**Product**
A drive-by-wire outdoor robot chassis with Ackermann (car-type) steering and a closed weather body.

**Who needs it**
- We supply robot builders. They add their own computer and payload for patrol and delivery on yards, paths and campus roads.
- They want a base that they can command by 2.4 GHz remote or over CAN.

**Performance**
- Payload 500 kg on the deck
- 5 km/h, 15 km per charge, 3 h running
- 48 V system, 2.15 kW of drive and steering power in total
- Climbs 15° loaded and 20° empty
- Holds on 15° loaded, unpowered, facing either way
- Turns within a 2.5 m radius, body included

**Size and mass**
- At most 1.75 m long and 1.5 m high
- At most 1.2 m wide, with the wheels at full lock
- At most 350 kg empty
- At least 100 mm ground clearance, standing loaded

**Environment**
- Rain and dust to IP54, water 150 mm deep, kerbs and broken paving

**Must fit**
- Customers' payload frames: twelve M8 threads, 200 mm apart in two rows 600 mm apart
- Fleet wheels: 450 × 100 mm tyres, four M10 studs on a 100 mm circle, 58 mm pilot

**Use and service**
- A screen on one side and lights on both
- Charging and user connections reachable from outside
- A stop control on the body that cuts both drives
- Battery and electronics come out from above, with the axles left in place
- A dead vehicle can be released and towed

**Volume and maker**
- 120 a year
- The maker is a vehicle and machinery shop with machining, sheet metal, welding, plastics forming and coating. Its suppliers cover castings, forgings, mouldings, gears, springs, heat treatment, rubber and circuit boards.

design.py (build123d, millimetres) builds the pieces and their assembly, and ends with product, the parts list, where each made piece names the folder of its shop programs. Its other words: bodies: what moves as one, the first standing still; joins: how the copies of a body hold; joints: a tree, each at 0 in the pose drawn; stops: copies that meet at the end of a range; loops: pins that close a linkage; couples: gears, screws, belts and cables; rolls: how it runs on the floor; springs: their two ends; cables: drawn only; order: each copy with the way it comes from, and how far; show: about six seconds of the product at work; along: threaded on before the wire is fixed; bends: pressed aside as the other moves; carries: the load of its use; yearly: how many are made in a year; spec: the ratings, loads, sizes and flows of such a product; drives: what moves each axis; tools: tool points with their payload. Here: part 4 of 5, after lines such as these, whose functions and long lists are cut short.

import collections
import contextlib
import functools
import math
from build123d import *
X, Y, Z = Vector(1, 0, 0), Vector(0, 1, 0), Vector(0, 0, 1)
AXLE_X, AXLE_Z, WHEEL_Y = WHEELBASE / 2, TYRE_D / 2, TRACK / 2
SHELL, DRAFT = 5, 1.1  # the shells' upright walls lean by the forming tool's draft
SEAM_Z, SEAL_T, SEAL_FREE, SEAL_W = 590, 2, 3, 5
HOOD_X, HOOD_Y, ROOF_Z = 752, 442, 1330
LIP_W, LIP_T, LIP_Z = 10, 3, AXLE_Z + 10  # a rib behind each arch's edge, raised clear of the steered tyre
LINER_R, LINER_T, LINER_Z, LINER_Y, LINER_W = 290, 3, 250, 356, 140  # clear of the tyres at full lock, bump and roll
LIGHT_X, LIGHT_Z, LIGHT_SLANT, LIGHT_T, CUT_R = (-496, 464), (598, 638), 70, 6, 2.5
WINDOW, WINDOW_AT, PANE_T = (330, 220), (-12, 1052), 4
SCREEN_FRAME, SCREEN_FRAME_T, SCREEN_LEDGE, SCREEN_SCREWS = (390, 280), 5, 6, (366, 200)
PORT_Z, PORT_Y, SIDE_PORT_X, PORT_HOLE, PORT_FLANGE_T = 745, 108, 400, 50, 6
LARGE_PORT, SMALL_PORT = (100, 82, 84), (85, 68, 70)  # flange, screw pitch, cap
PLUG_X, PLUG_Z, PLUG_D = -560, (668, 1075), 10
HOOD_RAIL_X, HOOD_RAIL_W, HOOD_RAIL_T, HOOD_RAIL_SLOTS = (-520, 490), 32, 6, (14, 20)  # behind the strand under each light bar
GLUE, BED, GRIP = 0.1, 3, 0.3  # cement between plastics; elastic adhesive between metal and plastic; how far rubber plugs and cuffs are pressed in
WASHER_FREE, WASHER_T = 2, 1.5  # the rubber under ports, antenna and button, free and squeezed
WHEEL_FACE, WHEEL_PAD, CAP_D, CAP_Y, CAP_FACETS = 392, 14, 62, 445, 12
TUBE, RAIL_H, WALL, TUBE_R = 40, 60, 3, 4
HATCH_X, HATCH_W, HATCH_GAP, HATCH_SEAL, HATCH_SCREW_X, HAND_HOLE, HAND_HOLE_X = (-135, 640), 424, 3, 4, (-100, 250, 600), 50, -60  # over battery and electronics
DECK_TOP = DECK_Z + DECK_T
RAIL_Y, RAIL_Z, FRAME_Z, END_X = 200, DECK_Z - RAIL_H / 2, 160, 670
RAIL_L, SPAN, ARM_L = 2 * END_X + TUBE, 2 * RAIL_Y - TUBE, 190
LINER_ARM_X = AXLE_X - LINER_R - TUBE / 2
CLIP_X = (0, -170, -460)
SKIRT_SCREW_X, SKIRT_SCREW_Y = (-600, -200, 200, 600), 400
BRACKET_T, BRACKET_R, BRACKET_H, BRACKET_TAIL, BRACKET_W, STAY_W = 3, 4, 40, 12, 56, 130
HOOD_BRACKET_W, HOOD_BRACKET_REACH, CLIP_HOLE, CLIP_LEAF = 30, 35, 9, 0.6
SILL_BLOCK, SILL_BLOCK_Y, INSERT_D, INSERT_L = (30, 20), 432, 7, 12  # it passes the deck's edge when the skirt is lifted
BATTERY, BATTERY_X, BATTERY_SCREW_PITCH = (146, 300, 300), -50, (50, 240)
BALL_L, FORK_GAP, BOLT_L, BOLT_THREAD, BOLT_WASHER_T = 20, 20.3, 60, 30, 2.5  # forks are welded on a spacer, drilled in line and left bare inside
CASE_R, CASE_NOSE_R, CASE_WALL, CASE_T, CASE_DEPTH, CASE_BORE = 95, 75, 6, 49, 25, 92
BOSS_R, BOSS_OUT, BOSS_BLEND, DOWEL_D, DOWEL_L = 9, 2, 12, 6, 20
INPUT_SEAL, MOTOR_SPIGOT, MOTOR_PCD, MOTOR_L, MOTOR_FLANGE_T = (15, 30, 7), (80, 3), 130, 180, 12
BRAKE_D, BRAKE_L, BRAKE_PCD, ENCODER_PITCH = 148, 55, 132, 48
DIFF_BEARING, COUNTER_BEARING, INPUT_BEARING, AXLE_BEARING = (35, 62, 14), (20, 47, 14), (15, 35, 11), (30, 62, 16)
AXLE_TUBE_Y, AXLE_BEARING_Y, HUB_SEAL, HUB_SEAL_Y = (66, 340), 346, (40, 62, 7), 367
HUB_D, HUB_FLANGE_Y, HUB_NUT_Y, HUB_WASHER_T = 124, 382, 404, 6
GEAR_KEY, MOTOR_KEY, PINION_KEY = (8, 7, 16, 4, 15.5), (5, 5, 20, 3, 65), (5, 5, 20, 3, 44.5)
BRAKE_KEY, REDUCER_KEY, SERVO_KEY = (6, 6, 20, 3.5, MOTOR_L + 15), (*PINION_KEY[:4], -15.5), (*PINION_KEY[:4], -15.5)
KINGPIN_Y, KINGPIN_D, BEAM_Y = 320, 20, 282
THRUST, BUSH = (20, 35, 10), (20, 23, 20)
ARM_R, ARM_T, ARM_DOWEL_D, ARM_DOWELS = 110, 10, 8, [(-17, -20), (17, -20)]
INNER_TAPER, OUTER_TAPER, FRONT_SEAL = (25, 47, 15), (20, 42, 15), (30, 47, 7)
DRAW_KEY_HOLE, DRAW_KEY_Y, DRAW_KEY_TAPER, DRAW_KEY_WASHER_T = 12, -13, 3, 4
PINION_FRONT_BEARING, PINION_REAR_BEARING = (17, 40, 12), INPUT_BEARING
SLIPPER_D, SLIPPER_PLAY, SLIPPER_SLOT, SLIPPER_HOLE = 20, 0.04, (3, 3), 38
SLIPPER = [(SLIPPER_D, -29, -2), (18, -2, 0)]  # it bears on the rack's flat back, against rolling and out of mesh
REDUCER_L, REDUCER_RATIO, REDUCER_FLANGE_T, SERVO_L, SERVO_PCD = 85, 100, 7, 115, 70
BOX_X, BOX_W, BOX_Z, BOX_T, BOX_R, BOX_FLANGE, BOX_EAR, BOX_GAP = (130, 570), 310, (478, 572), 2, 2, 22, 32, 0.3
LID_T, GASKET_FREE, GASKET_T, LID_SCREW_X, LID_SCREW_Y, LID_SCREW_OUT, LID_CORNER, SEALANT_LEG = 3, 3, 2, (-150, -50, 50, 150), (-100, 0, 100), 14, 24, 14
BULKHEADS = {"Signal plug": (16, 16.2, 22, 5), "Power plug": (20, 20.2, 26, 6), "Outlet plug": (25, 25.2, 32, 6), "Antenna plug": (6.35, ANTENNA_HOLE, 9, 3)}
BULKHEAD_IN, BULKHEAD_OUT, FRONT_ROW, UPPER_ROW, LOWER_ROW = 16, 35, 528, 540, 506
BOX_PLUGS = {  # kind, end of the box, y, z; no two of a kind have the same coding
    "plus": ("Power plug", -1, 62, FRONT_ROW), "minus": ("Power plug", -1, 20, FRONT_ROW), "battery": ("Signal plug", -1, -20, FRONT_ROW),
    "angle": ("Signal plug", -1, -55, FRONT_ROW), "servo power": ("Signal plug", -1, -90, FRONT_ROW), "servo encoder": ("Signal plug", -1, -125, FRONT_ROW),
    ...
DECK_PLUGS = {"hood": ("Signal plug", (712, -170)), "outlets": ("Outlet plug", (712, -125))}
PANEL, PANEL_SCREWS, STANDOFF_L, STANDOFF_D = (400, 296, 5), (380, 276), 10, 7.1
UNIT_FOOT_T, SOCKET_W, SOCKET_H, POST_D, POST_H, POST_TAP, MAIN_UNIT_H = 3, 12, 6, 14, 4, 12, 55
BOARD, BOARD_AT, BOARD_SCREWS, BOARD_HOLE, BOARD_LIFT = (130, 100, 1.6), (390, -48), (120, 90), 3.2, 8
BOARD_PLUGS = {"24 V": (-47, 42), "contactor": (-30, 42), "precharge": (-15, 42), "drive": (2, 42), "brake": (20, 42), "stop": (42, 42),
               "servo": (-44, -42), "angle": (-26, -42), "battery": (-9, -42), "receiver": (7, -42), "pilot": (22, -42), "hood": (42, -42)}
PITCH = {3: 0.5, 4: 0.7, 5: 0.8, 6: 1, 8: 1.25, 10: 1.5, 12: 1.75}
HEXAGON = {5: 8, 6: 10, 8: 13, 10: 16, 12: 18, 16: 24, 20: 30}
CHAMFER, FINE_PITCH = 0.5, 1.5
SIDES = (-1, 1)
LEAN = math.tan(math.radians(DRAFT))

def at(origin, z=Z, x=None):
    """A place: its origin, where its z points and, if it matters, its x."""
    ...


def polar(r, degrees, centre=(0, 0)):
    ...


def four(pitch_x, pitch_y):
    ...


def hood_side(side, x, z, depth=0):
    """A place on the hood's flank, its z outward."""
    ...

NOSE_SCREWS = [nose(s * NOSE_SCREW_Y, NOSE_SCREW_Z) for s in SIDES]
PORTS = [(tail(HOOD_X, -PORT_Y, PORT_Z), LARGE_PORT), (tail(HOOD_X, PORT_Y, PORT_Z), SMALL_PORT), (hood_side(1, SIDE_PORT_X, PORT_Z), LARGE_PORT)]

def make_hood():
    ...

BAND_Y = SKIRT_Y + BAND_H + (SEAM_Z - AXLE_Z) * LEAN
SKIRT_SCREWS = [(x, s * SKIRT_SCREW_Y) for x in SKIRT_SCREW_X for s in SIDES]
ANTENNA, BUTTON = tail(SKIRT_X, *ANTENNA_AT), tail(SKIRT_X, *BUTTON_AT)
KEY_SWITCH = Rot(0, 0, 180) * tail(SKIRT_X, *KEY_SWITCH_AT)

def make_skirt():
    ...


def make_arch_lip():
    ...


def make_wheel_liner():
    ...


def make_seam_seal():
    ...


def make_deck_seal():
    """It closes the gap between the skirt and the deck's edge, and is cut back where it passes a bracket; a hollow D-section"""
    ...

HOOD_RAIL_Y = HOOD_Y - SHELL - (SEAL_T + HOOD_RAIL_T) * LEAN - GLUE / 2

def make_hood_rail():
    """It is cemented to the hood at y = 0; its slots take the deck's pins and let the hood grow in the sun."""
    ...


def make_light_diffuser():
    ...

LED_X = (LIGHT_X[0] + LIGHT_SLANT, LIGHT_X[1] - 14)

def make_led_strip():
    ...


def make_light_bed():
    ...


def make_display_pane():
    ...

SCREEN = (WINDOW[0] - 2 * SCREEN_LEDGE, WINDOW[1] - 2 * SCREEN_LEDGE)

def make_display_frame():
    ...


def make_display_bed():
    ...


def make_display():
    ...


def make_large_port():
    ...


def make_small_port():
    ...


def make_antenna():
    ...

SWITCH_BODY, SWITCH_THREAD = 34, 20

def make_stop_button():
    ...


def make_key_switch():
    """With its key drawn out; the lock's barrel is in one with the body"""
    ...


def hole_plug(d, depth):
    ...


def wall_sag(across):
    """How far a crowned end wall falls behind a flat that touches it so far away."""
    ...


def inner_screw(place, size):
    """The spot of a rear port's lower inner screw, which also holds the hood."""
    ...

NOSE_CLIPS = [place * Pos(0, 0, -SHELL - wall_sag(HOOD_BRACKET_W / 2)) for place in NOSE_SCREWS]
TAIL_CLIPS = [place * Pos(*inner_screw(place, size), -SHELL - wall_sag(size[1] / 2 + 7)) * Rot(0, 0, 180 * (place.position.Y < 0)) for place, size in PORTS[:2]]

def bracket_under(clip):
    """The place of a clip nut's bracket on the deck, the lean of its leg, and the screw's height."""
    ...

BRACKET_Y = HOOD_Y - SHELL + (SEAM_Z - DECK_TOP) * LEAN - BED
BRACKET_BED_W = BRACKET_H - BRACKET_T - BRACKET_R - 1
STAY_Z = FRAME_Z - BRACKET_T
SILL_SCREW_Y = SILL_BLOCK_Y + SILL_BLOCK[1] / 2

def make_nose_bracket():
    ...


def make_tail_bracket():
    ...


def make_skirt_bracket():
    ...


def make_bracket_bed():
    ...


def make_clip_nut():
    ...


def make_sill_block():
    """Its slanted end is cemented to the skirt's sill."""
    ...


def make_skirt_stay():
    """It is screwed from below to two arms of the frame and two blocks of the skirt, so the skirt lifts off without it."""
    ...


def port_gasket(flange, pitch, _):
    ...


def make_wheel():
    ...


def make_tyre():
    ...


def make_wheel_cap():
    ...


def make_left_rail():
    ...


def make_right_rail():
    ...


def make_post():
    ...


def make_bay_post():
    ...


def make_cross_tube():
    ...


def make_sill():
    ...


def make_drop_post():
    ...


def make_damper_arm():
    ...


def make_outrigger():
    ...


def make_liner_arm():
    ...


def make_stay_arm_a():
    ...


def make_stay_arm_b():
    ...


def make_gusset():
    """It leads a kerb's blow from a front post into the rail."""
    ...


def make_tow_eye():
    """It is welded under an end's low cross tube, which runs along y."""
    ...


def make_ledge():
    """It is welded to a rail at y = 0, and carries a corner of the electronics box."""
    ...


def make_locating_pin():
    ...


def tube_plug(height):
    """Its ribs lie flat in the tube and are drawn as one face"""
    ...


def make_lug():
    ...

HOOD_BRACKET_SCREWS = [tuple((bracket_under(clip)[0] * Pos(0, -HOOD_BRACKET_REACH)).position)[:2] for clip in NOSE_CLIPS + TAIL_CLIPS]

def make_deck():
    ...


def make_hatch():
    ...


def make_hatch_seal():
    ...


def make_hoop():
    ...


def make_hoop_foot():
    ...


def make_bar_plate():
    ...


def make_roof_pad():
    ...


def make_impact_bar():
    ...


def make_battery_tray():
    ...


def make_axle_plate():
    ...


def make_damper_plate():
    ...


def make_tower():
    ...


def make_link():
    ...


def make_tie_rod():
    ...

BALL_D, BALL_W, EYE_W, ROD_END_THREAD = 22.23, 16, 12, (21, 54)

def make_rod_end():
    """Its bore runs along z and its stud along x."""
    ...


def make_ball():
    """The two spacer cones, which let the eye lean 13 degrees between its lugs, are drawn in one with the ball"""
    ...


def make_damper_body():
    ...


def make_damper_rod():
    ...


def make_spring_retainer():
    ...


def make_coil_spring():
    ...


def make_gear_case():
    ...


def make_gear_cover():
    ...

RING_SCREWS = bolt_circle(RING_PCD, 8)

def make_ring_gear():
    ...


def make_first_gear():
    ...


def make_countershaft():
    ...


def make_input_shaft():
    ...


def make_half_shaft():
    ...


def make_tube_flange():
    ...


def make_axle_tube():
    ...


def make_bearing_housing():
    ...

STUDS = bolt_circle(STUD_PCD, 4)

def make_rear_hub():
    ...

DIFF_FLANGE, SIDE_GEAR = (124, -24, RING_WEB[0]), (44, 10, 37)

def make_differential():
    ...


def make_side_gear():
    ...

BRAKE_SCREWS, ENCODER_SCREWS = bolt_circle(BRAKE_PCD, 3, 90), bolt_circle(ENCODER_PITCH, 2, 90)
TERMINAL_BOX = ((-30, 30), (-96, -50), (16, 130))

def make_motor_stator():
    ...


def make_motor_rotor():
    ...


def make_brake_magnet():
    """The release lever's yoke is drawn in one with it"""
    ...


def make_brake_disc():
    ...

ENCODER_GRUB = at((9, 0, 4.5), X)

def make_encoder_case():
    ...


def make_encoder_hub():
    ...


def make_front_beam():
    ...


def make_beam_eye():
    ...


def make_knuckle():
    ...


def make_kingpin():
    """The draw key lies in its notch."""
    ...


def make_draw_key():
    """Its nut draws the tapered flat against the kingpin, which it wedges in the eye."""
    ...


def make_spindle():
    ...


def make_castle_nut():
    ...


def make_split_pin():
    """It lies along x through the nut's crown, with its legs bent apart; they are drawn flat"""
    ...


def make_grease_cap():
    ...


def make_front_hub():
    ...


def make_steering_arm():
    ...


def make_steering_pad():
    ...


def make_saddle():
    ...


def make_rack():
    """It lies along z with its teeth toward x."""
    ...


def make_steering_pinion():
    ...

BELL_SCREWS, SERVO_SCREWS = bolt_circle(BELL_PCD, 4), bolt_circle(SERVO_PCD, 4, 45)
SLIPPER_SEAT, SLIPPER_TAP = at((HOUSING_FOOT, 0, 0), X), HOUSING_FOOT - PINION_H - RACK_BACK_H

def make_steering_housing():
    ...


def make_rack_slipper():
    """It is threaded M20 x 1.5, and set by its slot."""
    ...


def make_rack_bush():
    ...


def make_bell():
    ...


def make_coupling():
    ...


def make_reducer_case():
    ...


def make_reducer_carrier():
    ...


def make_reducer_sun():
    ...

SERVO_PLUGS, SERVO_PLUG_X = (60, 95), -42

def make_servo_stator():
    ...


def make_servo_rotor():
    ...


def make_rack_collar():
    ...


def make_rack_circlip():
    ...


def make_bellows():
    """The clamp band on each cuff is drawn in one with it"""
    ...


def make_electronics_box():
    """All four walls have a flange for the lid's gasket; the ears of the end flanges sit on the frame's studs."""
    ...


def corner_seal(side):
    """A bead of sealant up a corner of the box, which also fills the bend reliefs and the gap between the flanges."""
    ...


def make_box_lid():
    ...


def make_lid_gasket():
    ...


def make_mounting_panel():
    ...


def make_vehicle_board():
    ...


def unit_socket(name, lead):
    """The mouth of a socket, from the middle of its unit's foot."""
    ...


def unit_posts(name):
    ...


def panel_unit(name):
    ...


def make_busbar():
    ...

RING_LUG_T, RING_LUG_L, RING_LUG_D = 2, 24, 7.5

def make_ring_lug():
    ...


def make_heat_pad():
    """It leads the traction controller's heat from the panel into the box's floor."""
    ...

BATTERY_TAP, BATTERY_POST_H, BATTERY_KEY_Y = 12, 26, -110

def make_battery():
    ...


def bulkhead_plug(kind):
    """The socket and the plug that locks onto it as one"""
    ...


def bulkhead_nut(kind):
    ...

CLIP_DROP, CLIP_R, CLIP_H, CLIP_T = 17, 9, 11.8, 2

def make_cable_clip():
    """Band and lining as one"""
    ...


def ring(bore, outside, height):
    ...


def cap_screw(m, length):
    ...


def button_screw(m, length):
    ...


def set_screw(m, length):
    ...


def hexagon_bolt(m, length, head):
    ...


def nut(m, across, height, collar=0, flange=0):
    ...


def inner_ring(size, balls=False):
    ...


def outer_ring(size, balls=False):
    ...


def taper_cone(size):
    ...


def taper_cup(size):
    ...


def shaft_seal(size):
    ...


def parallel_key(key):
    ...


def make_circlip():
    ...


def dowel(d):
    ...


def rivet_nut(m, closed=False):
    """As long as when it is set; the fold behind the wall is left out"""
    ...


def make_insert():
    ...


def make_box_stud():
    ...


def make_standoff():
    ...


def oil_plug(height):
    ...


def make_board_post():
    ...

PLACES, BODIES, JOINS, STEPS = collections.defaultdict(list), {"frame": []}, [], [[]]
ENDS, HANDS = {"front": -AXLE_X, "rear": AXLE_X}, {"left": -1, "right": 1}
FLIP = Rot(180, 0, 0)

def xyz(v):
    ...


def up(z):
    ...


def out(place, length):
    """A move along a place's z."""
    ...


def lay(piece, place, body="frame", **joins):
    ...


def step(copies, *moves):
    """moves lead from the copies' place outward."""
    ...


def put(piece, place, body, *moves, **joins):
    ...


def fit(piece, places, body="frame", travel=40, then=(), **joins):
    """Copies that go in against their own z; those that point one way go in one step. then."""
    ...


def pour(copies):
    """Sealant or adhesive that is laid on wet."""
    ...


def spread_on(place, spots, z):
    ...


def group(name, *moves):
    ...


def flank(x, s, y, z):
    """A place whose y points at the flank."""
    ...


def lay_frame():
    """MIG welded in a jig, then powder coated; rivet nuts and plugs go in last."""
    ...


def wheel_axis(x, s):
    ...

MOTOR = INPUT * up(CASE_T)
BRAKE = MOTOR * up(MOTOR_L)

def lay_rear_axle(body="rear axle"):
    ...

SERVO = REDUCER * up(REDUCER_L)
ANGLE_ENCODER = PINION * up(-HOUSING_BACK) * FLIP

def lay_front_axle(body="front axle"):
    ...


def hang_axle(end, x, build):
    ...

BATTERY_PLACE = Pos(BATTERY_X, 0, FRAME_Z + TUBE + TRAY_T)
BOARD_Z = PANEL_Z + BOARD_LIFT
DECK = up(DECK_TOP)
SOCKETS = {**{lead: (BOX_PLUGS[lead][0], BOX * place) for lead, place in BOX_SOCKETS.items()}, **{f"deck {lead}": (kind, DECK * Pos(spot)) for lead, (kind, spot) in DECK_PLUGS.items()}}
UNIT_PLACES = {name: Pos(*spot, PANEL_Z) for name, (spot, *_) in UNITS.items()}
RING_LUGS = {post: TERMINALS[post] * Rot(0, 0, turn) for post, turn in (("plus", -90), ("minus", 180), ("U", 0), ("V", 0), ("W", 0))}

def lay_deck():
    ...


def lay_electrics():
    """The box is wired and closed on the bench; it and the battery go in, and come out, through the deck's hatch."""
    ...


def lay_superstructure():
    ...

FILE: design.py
DISPLAY = hood_side(-1, *WINDOW_AT, SHELL + BED + SCREEN_FRAME_T)


def lay_skirt():
    """The brackets rest on the deck and the stays are screwed on from below, so the skirt lifts off again."""
    with group("skirt", Z * 1200):
        skirt = put("Skirt", Pos(), "frame")
        for s in SIDES:
            brackets, middle = [flank(x, s, BRACKET_Y, DECK_TOP) for x in SKIRT_SCREW_X], BRACKET_BED_W / 2 - BRACKET_H
            beds = pour([lay("Bracket bed", bracket * at((0, -middle * LEAN, middle), (0, 1, LEAN), X), glue=skirt) for bracket in brackets])
            step([lay("Skirt bracket", bracket, glue=bed) for bracket, bed in zip(brackets, beds)], Y * -s * 20, Z * 80)
        put("Deck seal", Pos(), "frame", -Z * 450, glue=skirt)
        for s in SIDES:
            normal = Vector(0, s, LEAN).normalized()
            fit("Arch lip", [at(Vector(x, s * (BAND_Y - SHELL - (LIP_Z - AXLE_Z) * LEAN), LIP_Z) - normal * (LIP_W + 2 * GLUE), normal, X * -s) for x in ENDS.values()], travel=-60, glue=skirt)
            for x in (-LINER_ARM_X, LINER_ARM_X):
                with group(f"sill block {len(PLACES['Sill block']) + 1}", Y * -s * 30, -Z * 40):
                    sill_block = put("Sill block", flank(x, s, SILL_BLOCK_Y, FRAME_Z), "frame", glue=skirt)
                    fit("Insert M6", [Pos(x, s * SILL_SCREW_Y, FRAME_Z) * FLIP], press=sill_block)
    fit("Button screw M6x20", spread_on(DECK, SKIRT_SCREWS, BRACKET_T))
    fit("Skirt stay", [flank(0, s, LINER_Y, STAY_Z) for s in SIDES], travel=-60)
    fit("Button screw M6x20", [Pos(x, y, STAY_Z) * FLIP for reach in (LINER_Y, SILL_SCREW_Y) for x, y in four(2 * LINER_ARM_X, 2 * reach)])
    rear_way, front_way = [-Z * 150, -X * 80, -Z * 250], [-Z * 60, X * 90, -Z * 340]
    for name, place, way in (("Antenna", ANTENNA, rear_way), ("Stop button", BUTTON, rear_way), ("Key switch", KEY_SWITCH, front_way)):
        with group(name.lower(), out(place, 50)):
            put(name, place * up(WASHER_T), "frame")
            put(f"{name} washer", place, "frame", out(place, -45))
        fit(f"{name} nut", [place * FLIP * up(SHELL)], travel=32, then=way)
    put("Seam seal", Pos(), "frame", Z * 760, glue=skirt)


def lay_hood():
    """It goes down on four pins, and four screws hold it from outside."""
    for name, clips in (("Nose bracket", NOSE_CLIPS), ("Tail bracket", TAIL_CLIPS)):
        for clip in clips:
            with group(f"{name.lower()} {len(PLACES[name]) + 1}", Z * 60):
                bracket = put(name, bracket_under(clip)[0], "frame")
                put("Clip nut", clip, "frame", Plane(clip).x_dir * 30, clamp=bracket)
    fit("Button screw M6x20", spread_on(DECK, HOOD_BRACKET_SCREWS, BRACKET_T))
    with group("hood", Z * 780):
        hood = put("Hood", Pos(), "frame")
        for s in SIDES:
            put("Hood rail", Pos(0, s * HOOD_RAIL_Y, SEAM_Z + SEAL_T) * (Pos() if s > 0 else up(HOOD_RAIL_T) * FLIP), "frame", Y * -s * 20, -Z * 30, glue=hood)
            diffuser = put("Light diffuser", at((0, s * (HOOD_Y - LIGHT_T / 2) + LIGHT_T / 2, LIGHT_Z[0] + 2 * GLUE), -Y, X), "frame", Y * s * 20, glue=hood)
            light = at((sum(LED_X) / 2, s * (HOOD_Y - LIGHT_T), sum(LIGHT_Z) / 2), Y * s, X)
            put("LED strip", light * up(-BED), "frame", Y * -s * 40, -Z * 60, glue=pour([lay("Light bed", light, glue=diffuser)]))
        bed = pour([lay("Display bed", DISPLAY * up(SCREEN_FRAME_T), glue=hood)])
        with group("display", out(DISPLAY, -40), -Z * 640):
            put("Display frame", DISPLAY, "frame", glue=bed)
            put("Display", DISPLAY, "frame", out(DISPLAY, -20))
            fit("Button screw M4x6", spread_on(DISPLAY * FLIP, four(*SCREEN_SCREWS), 2))
        fit("Display pane", [DISPLAY * up(SCREEN_FRAME_T + BED)], glue=bed)
        for k, (place, size) in enumerate(PORTS):
            name, rear = "Large port" if size == LARGE_PORT else "Small port", k < len(TAIL_CLIPS)
            spots = [spot for spot in four(size[1], size[1]) if not rear or spot != inner_screw(place, size)]
            nuts = [seat * FLIP for seat in spread_on(place, spots, -SHELL - rear * wall_sag(size[1] / 2 + 5))]
            step([lay(name, place * up(WASHER_T)), lay(f"{name} gasket", place)], out(place, 60))
            fit("Button screw M5x25", spread_on(place, spots, WASHER_T + PORT_FLANGE_T))
            fit("Washer M5", nuts)
            fit("Lock nut M5", [seat * up(1) for seat in nuts])
        fit("Hole plug", [hood_side(1, PLUG_X, z) for z in PLUG_Z], press=hood)
    fit("Washer M5", NOSE_SCREWS)
    fit("Button screw M5x25", [*[place * up(1) for place in NOSE_SCREWS], *[place * Pos(*inner_screw(place, size), WASHER_T + PORT_FLANGE_T) for place, size in PORTS[:2]]])


def lay_wheels():
    for end, x in ENDS.items():
        for hand, s in HANDS.items():
            axis, body = wheel_axis(x, s), f"{end} {hand} wheel"
            wheel = lay("Wheel", axis * up(WHEEL_Y), body)
            step([wheel, lay("Tyre", axis * up(WHEEL_Y), body)], Y * s * 140)
            fit("Wheel nut", spread_on(axis, STUDS, WHEEL_FACE + WHEEL_PAD), body, 60)
            fit("Wheel cap", [axis * up(WHEEL_Y)], body, snap=wheel)


lay_frame()
hang_axle("front", -AXLE_X, lay_front_axle)
hang_axle("rear", AXLE_X, lay_rear_axle)
lay_deck()
lay_electrics()
lay_superstructure()
lay_skirt()
lay_hood()
lay_wheels()


# ======== Cables
RED, BLACK_LEAD, ORANGE, GREY = "red plastic", "black rubber", "orange plastic", "grey plastic"


def cable(d, finish, *way):
    """way: point and direction, with the body if it is not the frame."""
    return {"d": d, "finish": finish, "through": [[body[0] if body else "frame", xyz(point), xyz(Vector(heading).normalized())] for point, heading, *body in way]}


def on(place, point, way, body="frame"):
    """A cable's start on a piece, in the piece's coordinates."""
    plane = Plane(place)
    return plane.from_local_coords(point), plane.from_local_coords(way) - plane.origin, body


def end(start):
    return start[0], -start[1], *start[2:]


def unit(name, lead):
    return on(UNIT_PLACES[name] * unit_socket(name, lead), (0, 0, -1.5), Z)


def lug(post):
    return on(RING_LUGS[post], (RING_LUG_L, 0, RING_LUG_D / 2), X)


def board_plug(name):
    return Vector(*BOARD_AT, BOARD_Z + BOARD[2]) + Vector(BOARD_PLUGS[name]), Z


def inside(lead):
    return on(SOCKETS[lead][1], (0, 0, -BULKHEAD_IN), -Z)


def outside(lead):
    return on(SOCKETS[lead][1], (0, 0, BULKHEAD_OUT), Z)


def jumper(d, finish, a, b, z):
    """An arch inside the box, as high as z."""
    middle, way = (a[0] + b[0]) / 2, b[0] - a[0]
    return cable(d, finish, a, ((middle.X, middle.Y, z), (way.X, way.Y, 0)), end(b))


def box_lead(d, finish, start, lead, *way):
    return cable(d, finish, start, *way, end(inside(lead)))


def battery_post(y, side=1):
    return on(BATTERY_PLACE, (15 * side, y, BATTERY[2] + BATTERY_POST_H / 2), X * side)


def battery_lead(d, finish, lead):
    return cable(d, finish, outside(lead), end(battery_post(BOX_PLUGS[lead][2])))

def motor_lead(d, finish, lead, z):
    _, _, y, row = BOX_PLUGS[lead]
    return cable(d, finish, outside(lead), ((640 - (UPPER_ROW - row) / 3, y, row - 45), -Z), ((630, (y + z + CASE_T) / 2, 410), (-1, 0, -3)), end(on(MOTOR, (TERMINAL_BOX[0][1], -82, z), X, "rear axle")))


def motor_tail(finish, lead, x, point):
    """From a rear plug, under the box, to a point on the brake or behind it."""
    y, way = BOX_PLUGS[lead][2], (*polar(1, -105), 0)
    return cable(6, finish, outside(lead), ((636, y, 478), -Z), ((590, y, 435), -X), ((x, y + 90, 435), Y), ((x, 190, 435), Y), end(on(BRAKE, point, way, "rear axle")))


def clipped(angle, xs=CLIP_X):
    """Along the left rail, at one of four places in each clip."""
    return [((x + t * 9, *polar(4.8, angle, (CLIP_H - SPAN / 2, RAIL_Z - CLIP_DROP))), -X) for x in xs for t in (1, -1)]


def servo_lead(d, lead, angle, z):
    return cable(d, BLACK_LEAD, outside(lead), *clipped(angle), ((-545 - z / 2, -90, 470), (0, 1, -1)), end(on(SERVO, (SERVO_PLUG_X, 0, z), -X, "front axle")))


def deck_lead(d, finish, lead):
    y = (BOX_PLUGS[lead][2] + DECK_PLUGS[lead][1][1]) / 2
    return cable(d, finish, outside(lead), ((668, y, 518), X), end(inside(f"deck {lead}")))


def hood_lead(d, lead, offset, *way):
    start = outside(f"deck {lead}")[0] + Vector(offset)
    return cable(d, GREY, (start, Z), (start + Vector(-45, 0, 50), (-3, 0, 1)), *way)


def port_back(k):
    return end(on(PORTS[k][0], (0, 0, WASHER_T - 40), -Z))


def switch_back(place):
    return end(on(place, (0, 0, WASHER_T - SWITCH_BODY), -Z))


# The key switch enables the pack: it is the main switch. 48 V runs through the 100 A fuse and the contactor to the traction controller (42 A, 100 peak) and, by its 20 A fused tap, to the steering driver (4 A, limited to 5).
# 48 V ahead of the contactor: precharge resistor and its relay (3 A fuse); both converters (10 A fuse); outlet fuse block (25 A fuse; charge port 15 A, side outlet 10 A).
# 24 V, 8 A from the converter to the vehicle board, which has a blade fuse each for logic (3 A), coils (4 A) and hood (4 A), and makes 5 V and 3.3 V. The user port's 24 V, 4 A comes from its own current-limited converter.
# Both drives take their logic supply from the board, so the bus is unloaded while it charges; the contactor closes once the traction controller reports 90% of the pack's voltage.
# Traction controller: motor phases U, V, W (16 mm2), Hall cable, motor encoder; drive CAN to the board. Steering driver: servo power, servo encoder; RS-485 to the board.
# Board inputs: angle encoder and battery management (CAN), receiver with its antenna, stop button, and the charge port's pilot contact, which bars driving while the charger is plugged in.
# Board outputs: precharge relay (0.05 A), contactor coil (0.3 A), brake coil (1.7 A), and by the hood cable lights (1.2 A), display (0.8 A) and user CAN.
# One closed contact of the stop button feeds contactor and precharge relay, the other the brake: pressing it cuts both drives and closes the brake, and logic, display and buses stay on.
# The hood's leads are coiled, and long enough to set it down beside the vehicle.
CABLES = [
    box_lead(9, RED, lug("plus"), "plus"),
    box_lead(9, BLACK_LEAD, lug("minus"), "minus", ((230, 26, 553), -X)),
    *[box_lead(9, ORANGE, lug(phase), phase) for phase in "UVW"],
    cable(2.5, RED, unit("Fuse holder", "precharge"), end(unit("Precharge resistor", "in"))),
    jumper(2.5, RED, unit("Precharge resistor", "out"), unit("Precharge relay", "in"), 540),
    cable(2.5, RED, unit("Contactor", "precharge"), end(unit("Precharge relay", "out"))),
    cable(3, GREY, unit("Precharge relay", "coil"), ((305, 22, 540), (1, -2, 0)), ((345, -4, 534), X), end(board_plug("precharge"))),
    cable(4, RED, unit("Fuse holder", "converter"), ((208, 30, 545), -Y), end(unit("Converter", "plus"))),
    cable(4, BLACK_LEAD, unit("Traction controller", "converter"), ((300, 40, 545), (-1, -1, 0)), end(unit("Converter", "minus"))),
    jumper(4, RED, unit("Converter", "loop"), unit("User converter", "in"), 566),
    jumper(5, RED, unit("Converter", "out"), board_plug("24 V"), 548),
    cable(4, RED, unit("Fuse holder", "outlets"), ((250, 55, 565), (1, -1, 0)), ((455, -55, 563), X), end(unit("Outlet fuse block", "plus"))),
    cable(4, BLACK_LEAD, unit("Traction controller", "outlets"), ((490, -25, 545), (1, -1, 0)), end(unit("Outlet fuse block", "minus"))),
    cable(6, ORANGE, unit("Traction controller", "steering"), ((298, 36, 540), -Y), ((285, -45, 556), -Y), end(unit("Steering driver", "supply"))),
    cable(4, GREY, unit("Contactor", "coil"), ((312, 10, 546), (1, -1, 0)), end(board_plug("contactor"))),
    cable(4, GREY, unit("Traction controller", "board"), end(board_plug("drive"))),
    jumper(4, GREY, unit("Steering driver", "board"), board_plug("servo"), 552),
    jumper(4, GREY, unit("Receiver", "board"), board_plug("receiver"), 545),
    box_lead(6, GREY, unit("Traction controller", "Hall"), "Hall"),
    box_lead(6, GREY, unit("Traction controller", "encoder"), "encoder"),
    box_lead(6, GREY, board_plug("battery"), "battery", ((330, -66, 545), (-2, 1, 0)), ((215, -42, 545), (-5, 1, 0))),
    box_lead(6, GREY, board_plug("angle"), "angle", ((325, -78, 538), (-2, 1, 0)), ((215, -56, 538), -X)),
    box_lead(7, BLACK_LEAD, unit("Steering driver", "power"), "servo power", ((215, -90, 558), -X)),
    box_lead(6, BLACK_LEAD, unit("Steering driver", "encoder"), "servo encoder", ((215, -122, 558), -X)),
    box_lead(6, BLACK_LEAD, board_plug("brake"), "brake", ((445, 0, 540), X)),
    box_lead(6, RED, board_plug("stop"), "stop", ((462, -16, 530), (3, -1, 0))),
    box_lead(7, GREY, board_plug("hood"), "hood", ((470, -98, 540), (4, -1, 0))),
    box_lead(4, RED, unit("User converter", "out"), "hood", ((415, -138, 556), X)),
    box_lead(7, ORANGE, unit("Outlet fuse block", "out"), "outlets"),
    box_lead(3, GREY, board_plug("pilot"), "outlets", ((450, -78, 526), X)),
    box_lead(3, BLACK_LEAD, unit("Receiver", "antenna"), "antenna", ((485, -105, 552), (2, 1, 0))),
    battery_lead(9, RED, "plus"),
    battery_lead(9, BLACK_LEAD, "minus"),
    battery_lead(6, GREY, "battery"),
    cable(4, RED, battery_post(BATTERY_KEY_Y, -1), *clipped(90, CLIP_X[1:]), ((-620, -100, 505), (-2, 1, 0)), switch_back(KEY_SWITCH)),
    cable(6, GREY, outside("angle"), *clipped(0, CLIP_X[:2]), ((-270, -100, 490), (-1, 2, -1)), ((-255, -30, 420), -Z), end(on(ANGLE_ENCODER, (-19, 0, 22), -X, "front axle"))),
    servo_lead(7, "servo power", -90, SERVO_PLUGS[0]),
    servo_lead(6, "servo encoder", 180, SERVO_PLUGS[1]),
    *[motor_lead(9, ORANGE, phase, z) for phase, z in zip("UVW", (115, 85, 55))],
    motor_lead(6, GREY, "Hall", 28),
    motor_tail(GREY, "encoder", 490, (*polar(19, -105), BRAKE_L + 22)),
    motor_tail(BLACK_LEAD, "brake", 470, (*polar(BRAKE_D / 2, -105), 35)),
    cable(6, RED, outside("stop"), switch_back(BUTTON)),
    cable(5, BLACK_LEAD, outside("antenna"), end(on(ANTENNA, (0, 0, WASHER_T - 12), -Z))),
    deck_lead(7, GREY, "hood"),
    deck_lead(9, ORANGE, "outlets"),
    *[hood_lead(4, "hood", (3, 3 * s), ((600, DECK_PLUGS["hood"][1][1] + s * 90, 670), Y * s), ((540, s * 340, 620), Y * s), ((LED_X[1], s * (HOOD_Y - LIGHT_T - BED - 7), sum(LIGHT_Z) / 2), -X)) for s in SIDES],
    hood_lead(5, "hood", (-3, -3), ((560, -215, 680), (-1, -1, 0)), ((400, -350, 640), (-2, -1, 0)), ((322, -390, 760), Z), ((322, -390, 900), Z), end(on(DISPLAY, (SCREEN[0] / 2 + 10, -60, -18), X))),
    hood_lead(5, "hood", (-3, 3), ((540, 0, 720), (-1, 2, 1)), ((560, 90, 780), (1, 1, 0)), port_back(1)),
    hood_lead(7, "outlets", (4, 0), ((550, -130, 730), (-1, 0, 1)), ((570, -125, 810), (3, 1, 0)), port_back(0)),
    hood_lead(7, "outlets", (-4, 0), ((500, -40, 720), (-2, 1, 1)), ((400, 200, 820), Y), port_back(2)),
]


# ======== The product
MILD, ALLOY, GEAR_STEEL = "mild steel S235", "aluminium 6061-T6", "case-hardening steel 16MnCr5"
ZINC_PLATE, COATED = "zinc steel", "#202226 paint"


def made(name, material, finish, **words):
    return {"folder": name.lower().replace(" ", "_"), "material": material, "finish": finish, **words}


def bought(name, finish, grams, material=None, **words):
    return {"bought": name, "finish": finish, "grams": grams, **({"material": material} if material else {}), **words}


def thread(d, pitch, z0, z1, male=False, spot=(0, 0)):
    return {"male": male, "d": d, "pitch": pitch, "from": xyz((*spot, z1)), "to": xyz((*spot, z0))}


def grub_thread(m, place, length, pitch=None):
    return {"male": False, "d": m, "pitch": pitch or PITCH[m], "from": xyz(place.position), "to": xyz(place.position - out(place, length))}


def bulkhead_thread(kind, male):
    d, _, _, height = BULKHEADS[kind]
    return [thread(d, FINE_PITCH if d > 10 else 0.7, *((-BULKHEAD_IN, 0) if male else (0, height)), male)]


def post_threads(name):
    top = MAIN_UNIT_H + POST_H
    return [thread(6, PITCH[6], top - POST_TAP, top, spot=spot) for spot in unit_posts(name)]


def copies(name, piece):
    return [place * piece for place in PLACES[name]]


if __name__ == "__main__":
    assembly = Compound(children=[
        *copies("Hood", make_hood()),  # Hood
        *copies("Skirt", make_skirt()),  # Skirt
        *copies("Arch lip", make_arch_lip()),  # Arch lip
        *copies("Wheel liner", make_wheel_liner()),  # Wheel liner
        *copies("Light diffuser", make_light_diffuser()),  # Light diffuser
        *copies("Display pane", make_display_pane()),  # Display pane
        *copies("Display frame", make_display_frame()),  # Display frame
        *copies("Display bed", make_display_bed()),  # Display bed
        *copies("Light bed", make_light_bed()),  # Light bed
        *copies("Hood rail", make_hood_rail()),  # Hood rail
        *copies("Nose bracket", make_nose_bracket()),  # Nose bracket
        *copies("Tail bracket", make_tail_bracket()),  # Tail bracket
        *copies("Clip nut", make_clip_nut()),  # Clip nut
        *copies("Skirt bracket", make_skirt_bracket()),  # Skirt bracket
        *copies("Bracket bed", make_bracket_bed()),  # Bracket bed
        *copies("Sill block", make_sill_block()),  # Sill block
        *copies("Insert M6", make_insert()),  # Insert M6
        *copies("Skirt stay", make_skirt_stay()),  # Skirt stay
        *copies("Seam seal", make_seam_seal()),  # Seam seal
        *copies("Deck seal", make_deck_seal()),  # Deck seal
        *copies("LED strip", make_led_strip()),  # LED strip
        *copies("Display", make_display()),  # Display
        *copies("Large port", make_large_port()),  # Large port
        *copies("Large port gasket", port_gasket(*LARGE_PORT)),  # Large port gasket
        *copies("Small port", make_small_port()),  # Small port
        *copies("Small port gasket", port_gasket(*SMALL_PORT)),  # Small port gasket
        *copies("Antenna", make_antenna()),  # Antenna
        *copies("Antenna washer", ring(6.5, 12, WASHER_FREE)),  # Antenna washer
        *copies("Antenna nut", nut(6.35, 9, 3)),  # Antenna nut
        *copies("Stop button", make_stop_button()),  # Stop button
        *copies("Stop button washer", ring(22.2, 36, WASHER_FREE)),  # Stop button washer
        *copies("Stop button nut", nut(22, 27, 4)),  # Stop button nut
        *copies("Key switch", make_key_switch()),  # Key switch
        *copies("Key switch washer", ring(22.2, 36, WASHER_FREE)),  # Key switch washer
        *copies("Key switch nut", nut(22, 27, 4)),  # Key switch nut
        *copies("Hole plug", hole_plug(PLUG_D, 7)),  # Hole plug
        *copies("Wheel", make_wheel()),  # Wheel
        *copies("Tyre", make_tyre()),  # Tyre
        *copies("Wheel cap", make_wheel_cap()),  # Wheel cap
        *copies("Wheel stud", hexagon_bolt(10, 35, 6.4)),  # Wheel stud
        *copies("Wheel nut", nut(10, 15, 10, flange=21.8)),  # Wheel nut
        *copies("Left rail", make_left_rail()),  # Left rail
        *copies("Right rail", make_right_rail()),  # Right rail
        *copies("Cross tube", make_cross_tube()),  # Cross tube
        *copies("Post", make_post()),  # Post
        *copies("Bay post", make_bay_post()),  # Bay post
        *copies("Sill", make_sill()),  # Sill
        *copies("Drop post", make_drop_post()),  # Drop post
        *copies("Damper arm", make_damper_arm()),  # Damper arm
        *copies("Outrigger", make_outrigger()),  # Outrigger
        *copies("Liner arm", make_liner_arm()),  # Liner arm
        *copies("Stay arm A", make_stay_arm_a()),  # Stay arm A
        *copies("Stay arm B", make_stay_arm_b()),  # Stay arm B
        *copies("Gusset", make_gusset()),  # Gusset
        *copies("Tow eye", make_tow_eye()),  # Tow eye
        *copies("Ledge", make_ledge()),  # Ledge
        *copies("Locating pin", make_locating_pin()),  # Locating pin
        *copies("Lug", make_lug()),  # Lug
        *copies("Deck", make_deck()),  # Deck
        *copies("Hatch", make_hatch()),  # Hatch
        *copies("Hatch seal", make_hatch_seal()),  # Hatch seal
        *copies("Hatch plug", hole_plug(HAND_HOLE, 7)),  # Hatch plug
        *copies("Hoop", make_hoop()),  # Hoop
        *copies("Hoop foot", make_hoop_foot()),  # Hoop foot
        *copies("Impact bar", make_impact_bar()),  # Impact bar
        *copies("Bar plate", make_bar_plate()),  # Bar plate
        *copies("Battery tray", make_battery_tray()),  # Battery tray
        *copies("Axle plate", make_axle_plate()),  # Axle plate
        *copies("Damper plate", make_damper_plate()),  # Damper plate
        *copies("Tower", make_tower()),  # Tower
        *copies("Steering pad", make_steering_pad()),  # Steering pad
        *copies("Saddle", make_saddle()),  # Saddle
        *copies("Tube plug", tube_plug(TUBE)),  # Tube plug
        *copies("Rail plug", tube_plug(RAIL_H)),  # Rail plug
        *copies("Roof pad", make_roof_pad()),  # Roof pad
        *copies("Link", make_link()),  # Link
        *copies("Tie rod", make_tie_rod()),  # Tie rod
        *copies("Rod end", make_rod_end()),  # Rod end
        *copies("Rod end ball", make_ball()),  # Rod end ball
        *copies("Damper body", make_damper_body()),  # Damper body
        *copies("Damper rod", make_damper_rod()),  # Damper rod
        *copies("Spring retainer", make_spring_retainer()),  # Spring retainer
        *copies("Damper ball", make_ball()),  # Damper ball
        *copies("Coil spring", make_coil_spring()),  # Coil spring
        *copies("Gear case", make_gear_case()),  # Gear case
        *copies("Gear cover", make_gear_cover()),  # Gear cover
        *copies("Ring gear", make_ring_gear()),  # Ring gear
        *copies("First gear", make_first_gear()),  # First gear
        *copies("Countershaft", make_countershaft()),  # Countershaft
        *copies("Input shaft", make_input_shaft()),  # Input shaft
        *copies("Steering pinion", make_steering_pinion()),  # Steering pinion
        *copies("Half shaft", make_half_shaft()),  # Half shaft
        *copies("Spindle", make_spindle()),  # Spindle
        *copies("Rack", make_rack()),  # Rack
        *copies("Tube flange", make_tube_flange()),  # Tube flange
        *copies("Axle tube", make_axle_tube()),  # Axle tube
        *copies("Bearing housing", make_bearing_housing()),  # Bearing housing
        *copies("Front beam", make_front_beam()),  # Front beam
        *copies("Beam eye", make_beam_eye()),  # Beam eye
        *copies("Rear hub", make_rear_hub()),  # Rear hub
        *copies("Front hub", make_front_hub()),  # Front hub
        *copies("Knuckle", make_knuckle()),  # Knuckle
        *copies("Steering arm", make_steering_arm()),  # Steering arm
        *copies("Kingpin", make_kingpin()),  # Kingpin
        *copies("Draw key", make_draw_key()),  # Draw key
        *copies("Steering housing", make_steering_housing()),  # Steering housing
        *copies("Bell", make_bell()),  # Bell
        *copies("Rack bush", make_rack_bush()),  # Rack bush
        *copies("Rack slipper", make_rack_slipper()),  # Rack slipper
        *copies("Slipper nut", nut(SLIPPER_D, HEXAGON[20], 10)),  # Slipper nut
        *copies("Differential", make_differential()),  # Differential
        *copies("Side gear", make_side_gear()),  # Side gear
        *copies("Motor stator", make_motor_stator()),  # Motor stator
        *copies("Motor rotor", make_motor_rotor()),  # Motor rotor
        *copies("Brake magnet", make_brake_magnet()),  # Brake magnet
        *copies("Brake disc", make_brake_disc()),  # Brake disc
        *copies("Motor encoder case", make_encoder_case()),  # Motor encoder case
        *copies("Motor encoder hub", make_encoder_hub()),  # Motor encoder hub
        *copies("Angle encoder case", make_encoder_case()),  # Angle encoder case
        *copies("Angle encoder hub", make_encoder_hub()),  # Angle encoder hub
        *copies("Reducer case", make_reducer_case()),  # Reducer case
        *copies("Reducer carrier", make_reducer_carrier()),  # Reducer carrier
        *copies("Reducer sun", make_reducer_sun()),  # Reducer sun
        *copies("Servo stator", make_servo_stator()),  # Servo stator
        *copies("Servo rotor", make_servo_rotor()),  # Servo rotor
        *copies("Coupling", make_coupling()),  # Coupling
        *copies("Rack collar", make_rack_collar()),  # Rack collar
        *copies("Rack circlip", make_rack_circlip()),  # Rack circlip
        *copies("Bellows", make_bellows()),  # Bellows
        *copies("Bearing 6202 outer", outer_ring(INPUT_BEARING)),  # Bearing 6202 outer
        *copies("Bearing 6202 inner", inner_ring(INPUT_BEARING)),  # Bearing 6202 inner
        *copies("Bearing 6203 outer", outer_ring(PINION_FRONT_BEARING)),  # Bearing 6203 outer
        *copies("Bearing 6203 inner", inner_ring(PINION_FRONT_BEARING)),  # Bearing 6203 inner
        *copies("Bearing 6204 outer", outer_ring(COUNTER_BEARING)),  # Bearing 6204 outer
        *copies("Bearing 6204 inner", inner_ring(COUNTER_BEARING)),  # Bearing 6204 inner
        *copies("Bearing 6007 outer", outer_ring(DIFF_BEARING, balls=True)),  # Bearing 6007 outer
        *copies("Bearing 6007 inner", inner_ring(DIFF_BEARING, balls=True)),  # Bearing 6007 inner
        *copies("Bearing 6206 outer", outer_ring(AXLE_BEARING, balls=True)),  # Bearing 6206 outer
        *copies("Bearing 6206 inner", inner_ring(AXLE_BEARING, balls=True)),  # Bearing 6206 inner
        *copies("Inner taper cup", taper_cup(INNER_TAPER)),  # Inner taper cup
        *copies("Inner taper cone", taper_cone(INNER_TAPER)),  # Inner taper cone
        *copies("Outer taper cup", taper_cup(OUTER_TAPER)),  # Outer taper cup
        *copies("Outer taper cone", taper_cone(OUTER_TAPER)),  # Outer taper cone
        *copies("Thrust bearing lower", ring(THRUST[0] + 1, THRUST[1], THRUST[2] / 2)),  # Thrust bearing lower
        *copies("Thrust bearing upper", ring(THRUST[0], THRUST[1], THRUST[2] / 2 - 0.02)),  # Thrust bearing upper
        *copies("Kingpin bush", ring(BUSH[0] + 0.05, *BUSH[1:])),  # Kingpin bush
        *copies("Kingpin shim", ring(KINGPIN_D + 0.1, 35, 1)),  # Kingpin shim
        *copies("Kingpin cap", hole_plug(BUSH[1], 5)),  # Kingpin cap
        *copies("Input seal", shaft_seal(INPUT_SEAL)),  # Input seal
        *copies("Rear hub seal", shaft_seal(HUB_SEAL)),  # Rear hub seal
        *copies("Front hub seal", shaft_seal(FRONT_SEAL)),  # Front hub seal
        *copies("Circlip", make_circlip()),  # Circlip
        *copies("Key 5x5x20", parallel_key(MOTOR_KEY)),  # Key 5x5x20
        *copies("Key 6x6x20", parallel_key(BRAKE_KEY)),  # Key 6x6x20
        *copies("Key 8x7x16", parallel_key(GEAR_KEY)),  # Key 8x7x16
        *copies("Dowel", dowel(DOWEL_D)),  # Dowel
        *copies("Arm dowel", dowel(ARM_DOWEL_D + 0.01)),  # Arm dowel
        *copies("Copper ring", ring(12.1, 16, 1.5)),  # Copper ring
        *copies("Drain plug", oil_plug(3)),  # Drain plug
        *copies("Breather", oil_plug(14)),  # Breather
        *copies("Hub washer", ring(17, 40, HUB_WASHER_T)),  # Hub washer
        *copies("Spindle washer", ring(17, 30, 3)),  # Spindle washer
        *copies("Hub nut", nut(16, HEXAGON[16], 11)),  # Hub nut
        *copies("Castle nut", make_castle_nut()),  # Castle nut
        *copies("Split pin", make_split_pin()),  # Split pin
        *copies("Grease cap", make_grease_cap()),  # Grease cap
        *copies("Electronics box", make_electronics_box()),  # Electronics box
        *copies("Box lid", make_box_lid()),  # Box lid
        *copies("Mounting panel", make_mounting_panel()),  # Mounting panel
        *copies("Heat pad", make_heat_pad()),  # Heat pad
        *copies("Lid gasket", make_lid_gasket()),  # Lid gasket
        *copies("Vehicle board", make_vehicle_board()),  # Vehicle board
        *copies("Traction controller", panel_unit("Traction controller")),  # Traction controller
        *copies("Fuse holder", panel_unit("Fuse holder")),  # Fuse holder
        *copies("Contactor", panel_unit("Contactor")),  # Contactor
        *copies("Precharge resistor", panel_unit("Precharge resistor")),  # Precharge resistor
        *copies("Precharge relay", panel_unit("Precharge relay")),  # Precharge relay
        *copies("Converter", panel_unit("Converter")),  # Converter
        *copies("User converter", panel_unit("User converter")),  # User converter
        *copies("Steering driver", panel_unit("Steering driver")),  # Steering driver
        *copies("Receiver", panel_unit("Receiver")),  # Receiver
        *copies("Outlet fuse block", panel_unit("Outlet fuse block")),  # Outlet fuse block
        *copies("Busbar", make_busbar()),  # Busbar
        *copies("Ring lug", make_ring_lug()),  # Ring lug
        *copies("Battery", make_battery()),  # Battery
        *copies("Signal plug", bulkhead_plug("Signal plug")),  # Signal plug
        *copies("Signal plug nut", bulkhead_nut("Signal plug")),  # Signal plug nut
        *copies("Power plug", bulkhead_plug("Power plug")),  # Power plug
        *copies("Power plug nut", bulkhead_nut("Power plug")),  # Power plug nut
        *copies("Outlet plug", bulkhead_plug("Outlet plug")),  # Outlet plug
        *copies("Outlet plug nut", bulkhead_nut("Outlet plug")),  # Outlet plug nut
        *copies("Antenna plug", bulkhead_plug("Antenna plug")),  # Antenna plug
        *copies("Antenna plug nut", bulkhead_nut("Antenna plug")),  # Antenna plug nut
        *copies("Left corner seal", corner_seal(-1)),  # Left corner seal
        *copies("Right corner seal", corner_seal(1)),  # Right corner seal
        *copies("Cable clip", make_cable_clip()),  # Cable clip
        *copies("Standoff", make_standoff()),  # Standoff
        *copies("Lid standoff", ring(4, STANDOFF_D, BOX_T + GASKET_T)),  # Lid standoff
        *copies("Box stud", make_box_stud()),  # Box stud
        *copies("Flange nut M6", nut(6, HEXAGON[6], 6, flange=14.2)),  # Flange nut M6
        *copies("Rivet nut M6", rivet_nut(6)),  # Rivet nut M6
        *copies("Rivet nut M8", rivet_nut(8, closed=True)),  # Rivet nut M8
        *copies("Washer M5", ring(5.3, 10, 1)),  # Washer M5
        *copies("Heavy washer M8", ring(8.4, 21, DRAW_KEY_WASHER_T)),  # Heavy washer M8
        *copies("Washer M12", ring(13, 24, BOLT_WASHER_T)),  # Washer M12
        *copies("Board post", make_board_post()),  # Board post
        *copies("Cap screw M3x6", cap_screw(3, 6)),  # Cap screw M3x6
        *copies("Cap screw M3x16", cap_screw(3, 16)),  # Cap screw M3x16
        *copies("Cap screw M4x16", cap_screw(4, 16)),  # Cap screw M4x16
        *copies("Cap screw M5x80", cap_screw(5, 80)),  # Cap screw M5x80
        *copies("Cap screw M6x12", cap_screw(6, 12)),  # Cap screw M6x12
        *copies("Cap screw M6x16", cap_screw(6, 16)),  # Cap screw M6x16
        *copies("Cap screw M6x60", cap_screw(6, 60)),  # Cap screw M6x60
        *copies("Cap screw M6x65", cap_screw(6, 65)),  # Cap screw M6x65
        *copies("Cap screw M8x20", cap_screw(8, 20)),  # Cap screw M8x20
        *copies("Cap screw M8x25", cap_screw(8, 25)),  # Cap screw M8x25
        *copies("Button screw M4x6", button_screw(4, 6)),  # Button screw M4x6
        *copies("Button screw M4x8", button_screw(4, 8)),  # Button screw M4x8
        *copies("Button screw M4x10", button_screw(4, 10)),  # Button screw M4x10
        *copies("Button screw M5x25", button_screw(5, 25)),  # Button screw M5x25
        *copies("Button screw M6x20", button_screw(6, 20)),  # Button screw M6x20
        *copies("Set screw M3x5", set_screw(3, 5)),  # Set screw M3x5
        *copies("Set screw M5x10", set_screw(5, 10)),  # Set screw M5x10
        *copies("Bolt M12x60", hexagon_bolt(12, BOLT_L, 7.5)),  # Bolt M12x60
        *copies("Lock nut M12", nut(12, HEXAGON[12], 10.8, 3.6)),  # Lock nut M12
        *copies("Jam nut M12", nut(12, HEXAGON[12], 6)),  # Jam nut M12
        *copies("Lock nut M8", nut(8, HEXAGON[8], 6.8, 2.4)),  # Lock nut M8
        *copies("Lock nut M5", nut(5, HEXAGON[5], 4.7, 1.5)),  # Lock nut M5
    ])

product = {
    "name": "Ackermann robot chassis",
    "yearly": 120,
    "pieces": {
        "Hood": made("Hood", "ABS", "#101014 paint"),
        "Skirt": made("Skirt", "ABS", "white paint", inside="#1a1a1e plastic"),
        "Arch lip": made("Arch lip", "ABS", "white plastic"),
        "Wheel liner": made("Wheel liner", "ABS", "black plastic"),
        "Light diffuser": made("Light diffuser", "acrylic", "#dfe4ff plastic"),
        "Display pane": made("Display pane", "acrylic", "clear"),
        "Display frame": made("Display frame", "aluminium 5052-H32", "black paint"),
        "Display bed": bought("one-part polyurethane bonding sealant, 130 ml", "black rubber", 155, "rubber"),
        "Light bed": bought("one-part polyurethane bonding sealant, 16 ml", "black rubber", 19, "rubber"),
        "Hood rail": made("Hood rail", "ABS", "black plastic"),
        "Nose bracket": made("Nose bracket", MILD, ZINC_PLATE),
        "Tail bracket": made("Tail bracket", MILD, ZINC_PLATE),
        "Clip nut": bought("U-clip nut M5 with threaded barrel, for sheet of 3, reach 15", ZINC_PLATE, 3.6, "spring steel", threads=[thread(5, PITCH[5], -2 * CLIP_LEAF - BRACKET_T - 4.5, -CLIP_LEAF - BRACKET_T)]),
        "Skirt bracket": made("Skirt bracket", MILD, ZINC_PLATE),
        "Bracket bed": bought("one-part polyurethane bonding sealant, 5 ml", "black rubber", 6, "rubber"),
        "Sill block": made("Sill block", "ABS", "black plastic"),
        "Insert M6": {"bought": "INSERT M6x12"},
        "Skirt stay": made("Skirt stay", MILD, ZINC_PLATE),
        "Seam seal": bought("self-adhesive EPDM foam strip 5 x 3, 4.6 m", "black rubber", 12, "foam"),
        "Deck seal": bought("self-adhesive hollow EPDM D-seal 13 x 14, 4.5 m", "black rubber", 190, "rubber EPDM"),
        "LED strip": bought("LED light bar 24 V 14 W, blue, 876 long", "aluminium", 210),
        "Display": bought("15 inch open-frame LCD display 24 V 18 W, CAN", "#1010c8 plastic", 1700),
        "Large port": bought("capped panel socket 48 V 30 A with pilot contact, flange 100, IP67, with gasket", "black plastic", 190, "PA6"),
        "Large port gasket": bought("capped panel socket 48 V 30 A with pilot contact, flange 100, IP67, with gasket", "black rubber", 8, "rubber EPDM"),
        "Small port": bought("capped panel socket, CAN and 24 V, flange 85, IP67, with gasket", "black plastic", 130, "PA6"),
        "Small port gasket": bought("capped panel socket, CAN and 24 V, flange 85, IP67, with gasket", "black rubber", 8, "rubber EPDM"),
        "Antenna": bought("2.4 GHz elbow antenna with SMA bulkhead", "black plastic", 22, threads=[thread(6.35, 0.7, -12, 0, True)]),
        "Antenna washer": bought("sealing washer 6.5 x 12 x 2, EPDM", "black rubber", 0.1, "rubber EPDM"),
        "Antenna nut": bought("SMA bulkhead nut 1/4-36", "brass", 1, threads=[thread(6.35, 0.7, 0, 3)]),
        "Stop button": bought("latching metal stop button 22 mm, 2 NC, 24 V 5 A, IP67", "chrome", 60, threads=[thread(22, 1, -SWITCH_THREAD, 0, True)]),
        "Stop button washer": bought("sealing washer 22 x 36 x 2, EPDM", "black rubber", 1, "rubber EPDM"),
        "Stop button nut": bought("panel nut M22 x 1", "chrome", 7, threads=[thread(22, 1, 0, 4)]),
        "Key switch": bought("key switch 22 mm, 1 NO, 58 V 1 A, IP65", "chrome", 55, threads=[thread(22, 1, -SWITCH_THREAD, 0, True)]),
        "Key switch washer": bought("sealing washer 22 x 36 x 2, EPDM", "black rubber", 1, "rubber EPDM"),
        "Key switch nut": bought("panel nut M22 x 1", "chrome", 7, threads=[thread(22, 1, 0, 4)]),
        "Hole plug": bought("EPDM hole plug 10 mm, domed", "black rubber", 1, "rubber EPDM"),
        "Wheel": bought("alloy wheel 12 inch, 4 x 100, with pneumatic tyre 450 x 100, 300 kg", "polished aluminium", 3700, "aluminium A356"),
        "Tyre": bought("alloy wheel 12 inch, 4 x 100, with pneumatic tyre 450 x 100, 300 kg", "black rubber", 2900, "rubber"),
        "Wheel cap": bought("wheel centre cap 58", "chrome", 18, "ABS"),
        "Wheel stud": {"bought": "ISO4017 M10x35"},
        "Wheel nut": bought("serrated flange nut M10, class 8, zinc plated, DIN 6923", ZINC_PLATE, 11, threads=[thread(10, 1.5, 0, 10)]),
        "Left rail": made("Left rail", MILD, COATED),
        "Right rail": made("Right rail", MILD, COATED),
        "Cross tube": made("Cross tube", MILD, COATED),
        "Post": made("Post", MILD, COATED),
        "Bay post": made("Bay post", MILD, COATED),

        "Sill": made("Sill", MILD, COATED),
        "Drop post": made("Drop post", MILD, COATED),
        "Damper arm": made("Damper arm", MILD, COATED),
        "Outrigger": made("Outrigger", MILD, COATED),
        "Liner arm": made("Liner arm", MILD, COATED),
        "Stay arm A": made("Stay arm A", MILD, COATED),
        "Stay arm B": made("Stay arm B", MILD, COATED),
        "Gusset": made("Gusset", MILD, COATED),
        "Tow eye": made("Tow eye", MILD, COATED),
        "Ledge": made("Ledge", MILD, COATED),
        "Locating pin": made("Locating pin", MILD, COATED),
        "Lug": made("Lug", MILD, COATED),
        "Deck": made("Deck", MILD, COATED),
        "Hatch": made("Hatch", MILD, COATED),
        "Hatch seal": bought("self-adhesive EPDM foam strip 4 x 4, 2.4 m", "black rubber", 6, "foam"),
        "Hatch plug": bought("EPDM hole plug 50 mm, domed", "black rubber", 18, "rubber EPDM"),
        "Hoop": made("Hoop", MILD, COATED),
        "Hoop foot": made("Hoop foot", MILD, COATED),
        "Impact bar": made("Impact bar", MILD, COATED),
        "Bar plate": made("Bar plate", MILD, COATED),
        "Battery tray": made("Battery tray", MILD, COATED),
        "Axle plate": made("Axle plate", MILD, COATED),
        "Damper plate": made("Damper plate", MILD, COATED),
        "Tower": made("Tower", MILD, COATED),
        "Steering pad": made("Steering pad", MILD, COATED),
        "Saddle": made("Saddle", MILD, COATED),
        "Tube plug": bought("ribbed plug for tube 40 x 40 x 3", "black plastic", 8, "LDPE"),
        "Rail plug": bought("ribbed plug for tube 60 x 40 x 3", "black plastic", 11, "LDPE"),
        "Roof pad": bought("self-adhesive foam pad 100 x 14 x 20", "black rubber", 3, "foam"),
        "Link": made("Link", "steel C45", ZINC_PLATE),
        "Tie rod": made("Tie rod", "steel C45", ZINC_PLATE),
        "Rod end": bought("lined male rod end SA12T/K, M12, bore 12, 19 kN, with two spacer cones", ZINC_PLATE, 59, threads=[{"male": True, "d": 12, "pitch": 1.75, "from": [ROD_END_THREAD[1], 0, 0], "to": [ROD_END_THREAD[0], 0, 0]}]),
        "Rod end ball": bought("lined male rod end SA12T/K, M12, bore 12, 19 kN, with two spacer cones", "chrome", 30),
        "Damper body": bought("coil-over damper, 250 between ball eyes, stroke 50, with seats, bump stop and spacer cones", "black paint", 720),
        "Damper rod": bought("coil-over damper, 250 between ball eyes, stroke 50, with seats, bump stop and spacer cones", "chrome", 330),
        "Spring retainer": bought("coil-over damper, 250 between ball eyes, stroke 50, with seats, bump stop and spacer cones", "aluminium", 50),
        "Damper ball": bought("coil-over damper, 250 between ball eyes, stroke 50, with seats, bump stop and spacer cones", "chrome", 30),
        "Coil spring": made("Coil spring", "spring steel", "red paint"),
        "Gear case": made("Gear case", ALLOY, "aluminium"),
        "Gear cover": made("Gear cover", ALLOY, "aluminium"),
        "Ring gear": made("Ring gear", GEAR_STEEL, "ground steel"),
        "First gear": made("First gear", GEAR_STEEL, "ground steel"),
        "Countershaft": made("Countershaft", GEAR_STEEL, "ground steel"),
        "Input shaft": made("Input shaft", GEAR_STEEL, "ground steel"),
        "Steering pinion": made("Steering pinion", GEAR_STEEL, "ground steel"),
        "Half shaft": made("Half shaft", "alloy steel 42CrMo4", "blackened steel"),
        "Spindle": made("Spindle", "alloy steel 42CrMo4", "blackened steel"),
        "Rack": made("Rack", "alloy steel 42CrMo4", "blackened steel"),
        "Tube flange": made("Tube flange", "structural steel S355", COATED),
        "Axle tube": made("Axle tube", "structural steel S355", COATED),
        "Bearing housing": made("Bearing housing", "structural steel S355", COATED),
        "Front beam": made("Front beam", "structural steel S355", COATED),
        "Beam eye": made("Beam eye", "structural steel S355", COATED),
        "Rear hub": made("Rear hub", "steel C45", ZINC_PLATE),
        "Front hub": made("Front hub", "steel C45", ZINC_PLATE),
        "Knuckle": made("Knuckle", "steel C45", ZINC_PLATE),
        "Steering arm": made("Steering arm", "structural steel S355", ZINC_PLATE),
        "Kingpin": made("Kingpin", GEAR_STEEL, "ground steel"),
        "Draw key": made("Draw key", "steel C45", ZINC_PLATE),
        "Steering housing": made("Steering housing", ALLOY, "aluminium", threads=[grub_thread(SLIPPER_D, SLIPPER_SEAT, SLIPPER_TAP, FINE_PITCH)]),
        "Bell": made("Bell", ALLOY, "aluminium"),
        "Rack bush": made("Rack bush", "phosphor bronze", "bronze"),
        "Rack slipper": made("Rack slipper", "phosphor bronze", "bronze", threads=[thread(SLIPPER_D, FINE_PITCH, *SLIPPER[0][1:], True)]),
        "Slipper nut": {"bought": "ISO4035 M20x1.5"},
        "Differential": bought("bevel differential gearbox, 700 N m, flange 8 x M8 on 104, side gears splined JIS D 2001 28 x 26 x 1", "cast iron", 2900, threads=[thread(8, 1.25, *DIFF_FLANGE[1:], spot=spot) for spot in RING_SCREWS]),
        "Side gear": bought("bevel differential gearbox, 700 N m, flange 8 x M8 on 104, side gears splined JIS D 2001 28 x 26 x 1", "ground steel", 220),
        "Motor stator": bought("permanent-magnet synchronous motor 48 V 2 kW, 1500 rpm, 12.7 N m, with Hall sensors, IP65", "dark grey paint", 8800, threads=[thread(6, 1, MOTOR_L - MOTOR_FLANGE_T, MOTOR_L, spot=spot) for spot in BRAKE_SCREWS]),
        "Motor rotor": bought("permanent-magnet synchronous motor 48 V 2 kW, 1500 rpm, 12.7 N m, with Hall sensors, IP65", "ground steel", 3400),
        "Brake magnet": bought("spring-applied brake 23 N m, 24 V 40 W, bore 20, 148 x 55, IP65, with lockable hand release and encoder seat", ZINC_PLATE, 4000, threads=[thread(3, 0.5, BRAKE_L - 9, BRAKE_L, spot=spot) for spot in ENCODER_SCREWS]),
        "Brake disc": bought("spring-applied brake 23 N m, 24 V 40 W, bore 20, 148 x 55, IP65, with lockable hand release and encoder seat", "steel", 415),
        "Motor encoder case": bought("incremental encoder 1024 lines, 5 V, hollow shaft 8, IP65", "black plastic", 90),
        "Motor encoder hub": bought("incremental encoder 1024 lines, 5 V, hollow shaft 8, IP65", "steel", 14, threads=[grub_thread(3, ENCODER_GRUB, 5)]),
        "Angle encoder case": bought("absolute encoder 14 bit, CANopen, 24 V, hollow shaft 8, IP65", "black plastic", 90),
        "Angle encoder hub": bought("absolute encoder 14 bit, CANopen, 24 V, hollow shaft 8, IP65", "steel", 14, threads=[grub_thread(3, ENCODER_GRUB, 5)]),
        "Reducer case": bought("two-stage planetary reducer 100:1, frame 60, 45 N m rated, 72 peak", "aluminium", 850, threads=[thread(4, 0.7, REDUCER_L - 12, REDUCER_L, spot=spot) for spot in SERVO_SCREWS]),
        "Reducer carrier": bought("two-stage planetary reducer 100:1, frame 60, 45 N m rated, 72 peak", "steel", 400),
        "Reducer sun": bought("two-stage planetary reducer 100:1, frame 60, 45 N m rated, 72 peak", "steel", 150),
        "Servo stator": bought("servo motor 48 V 150 W, 3000 rpm, 0.48 N m, frame 60, with encoder, IP65", "black paint", 900),
        "Servo rotor": bought("servo motor 48 V 150 W, 3000 rpm, 0.48 N m, frame 60, with encoder, IP65", "steel", 300),
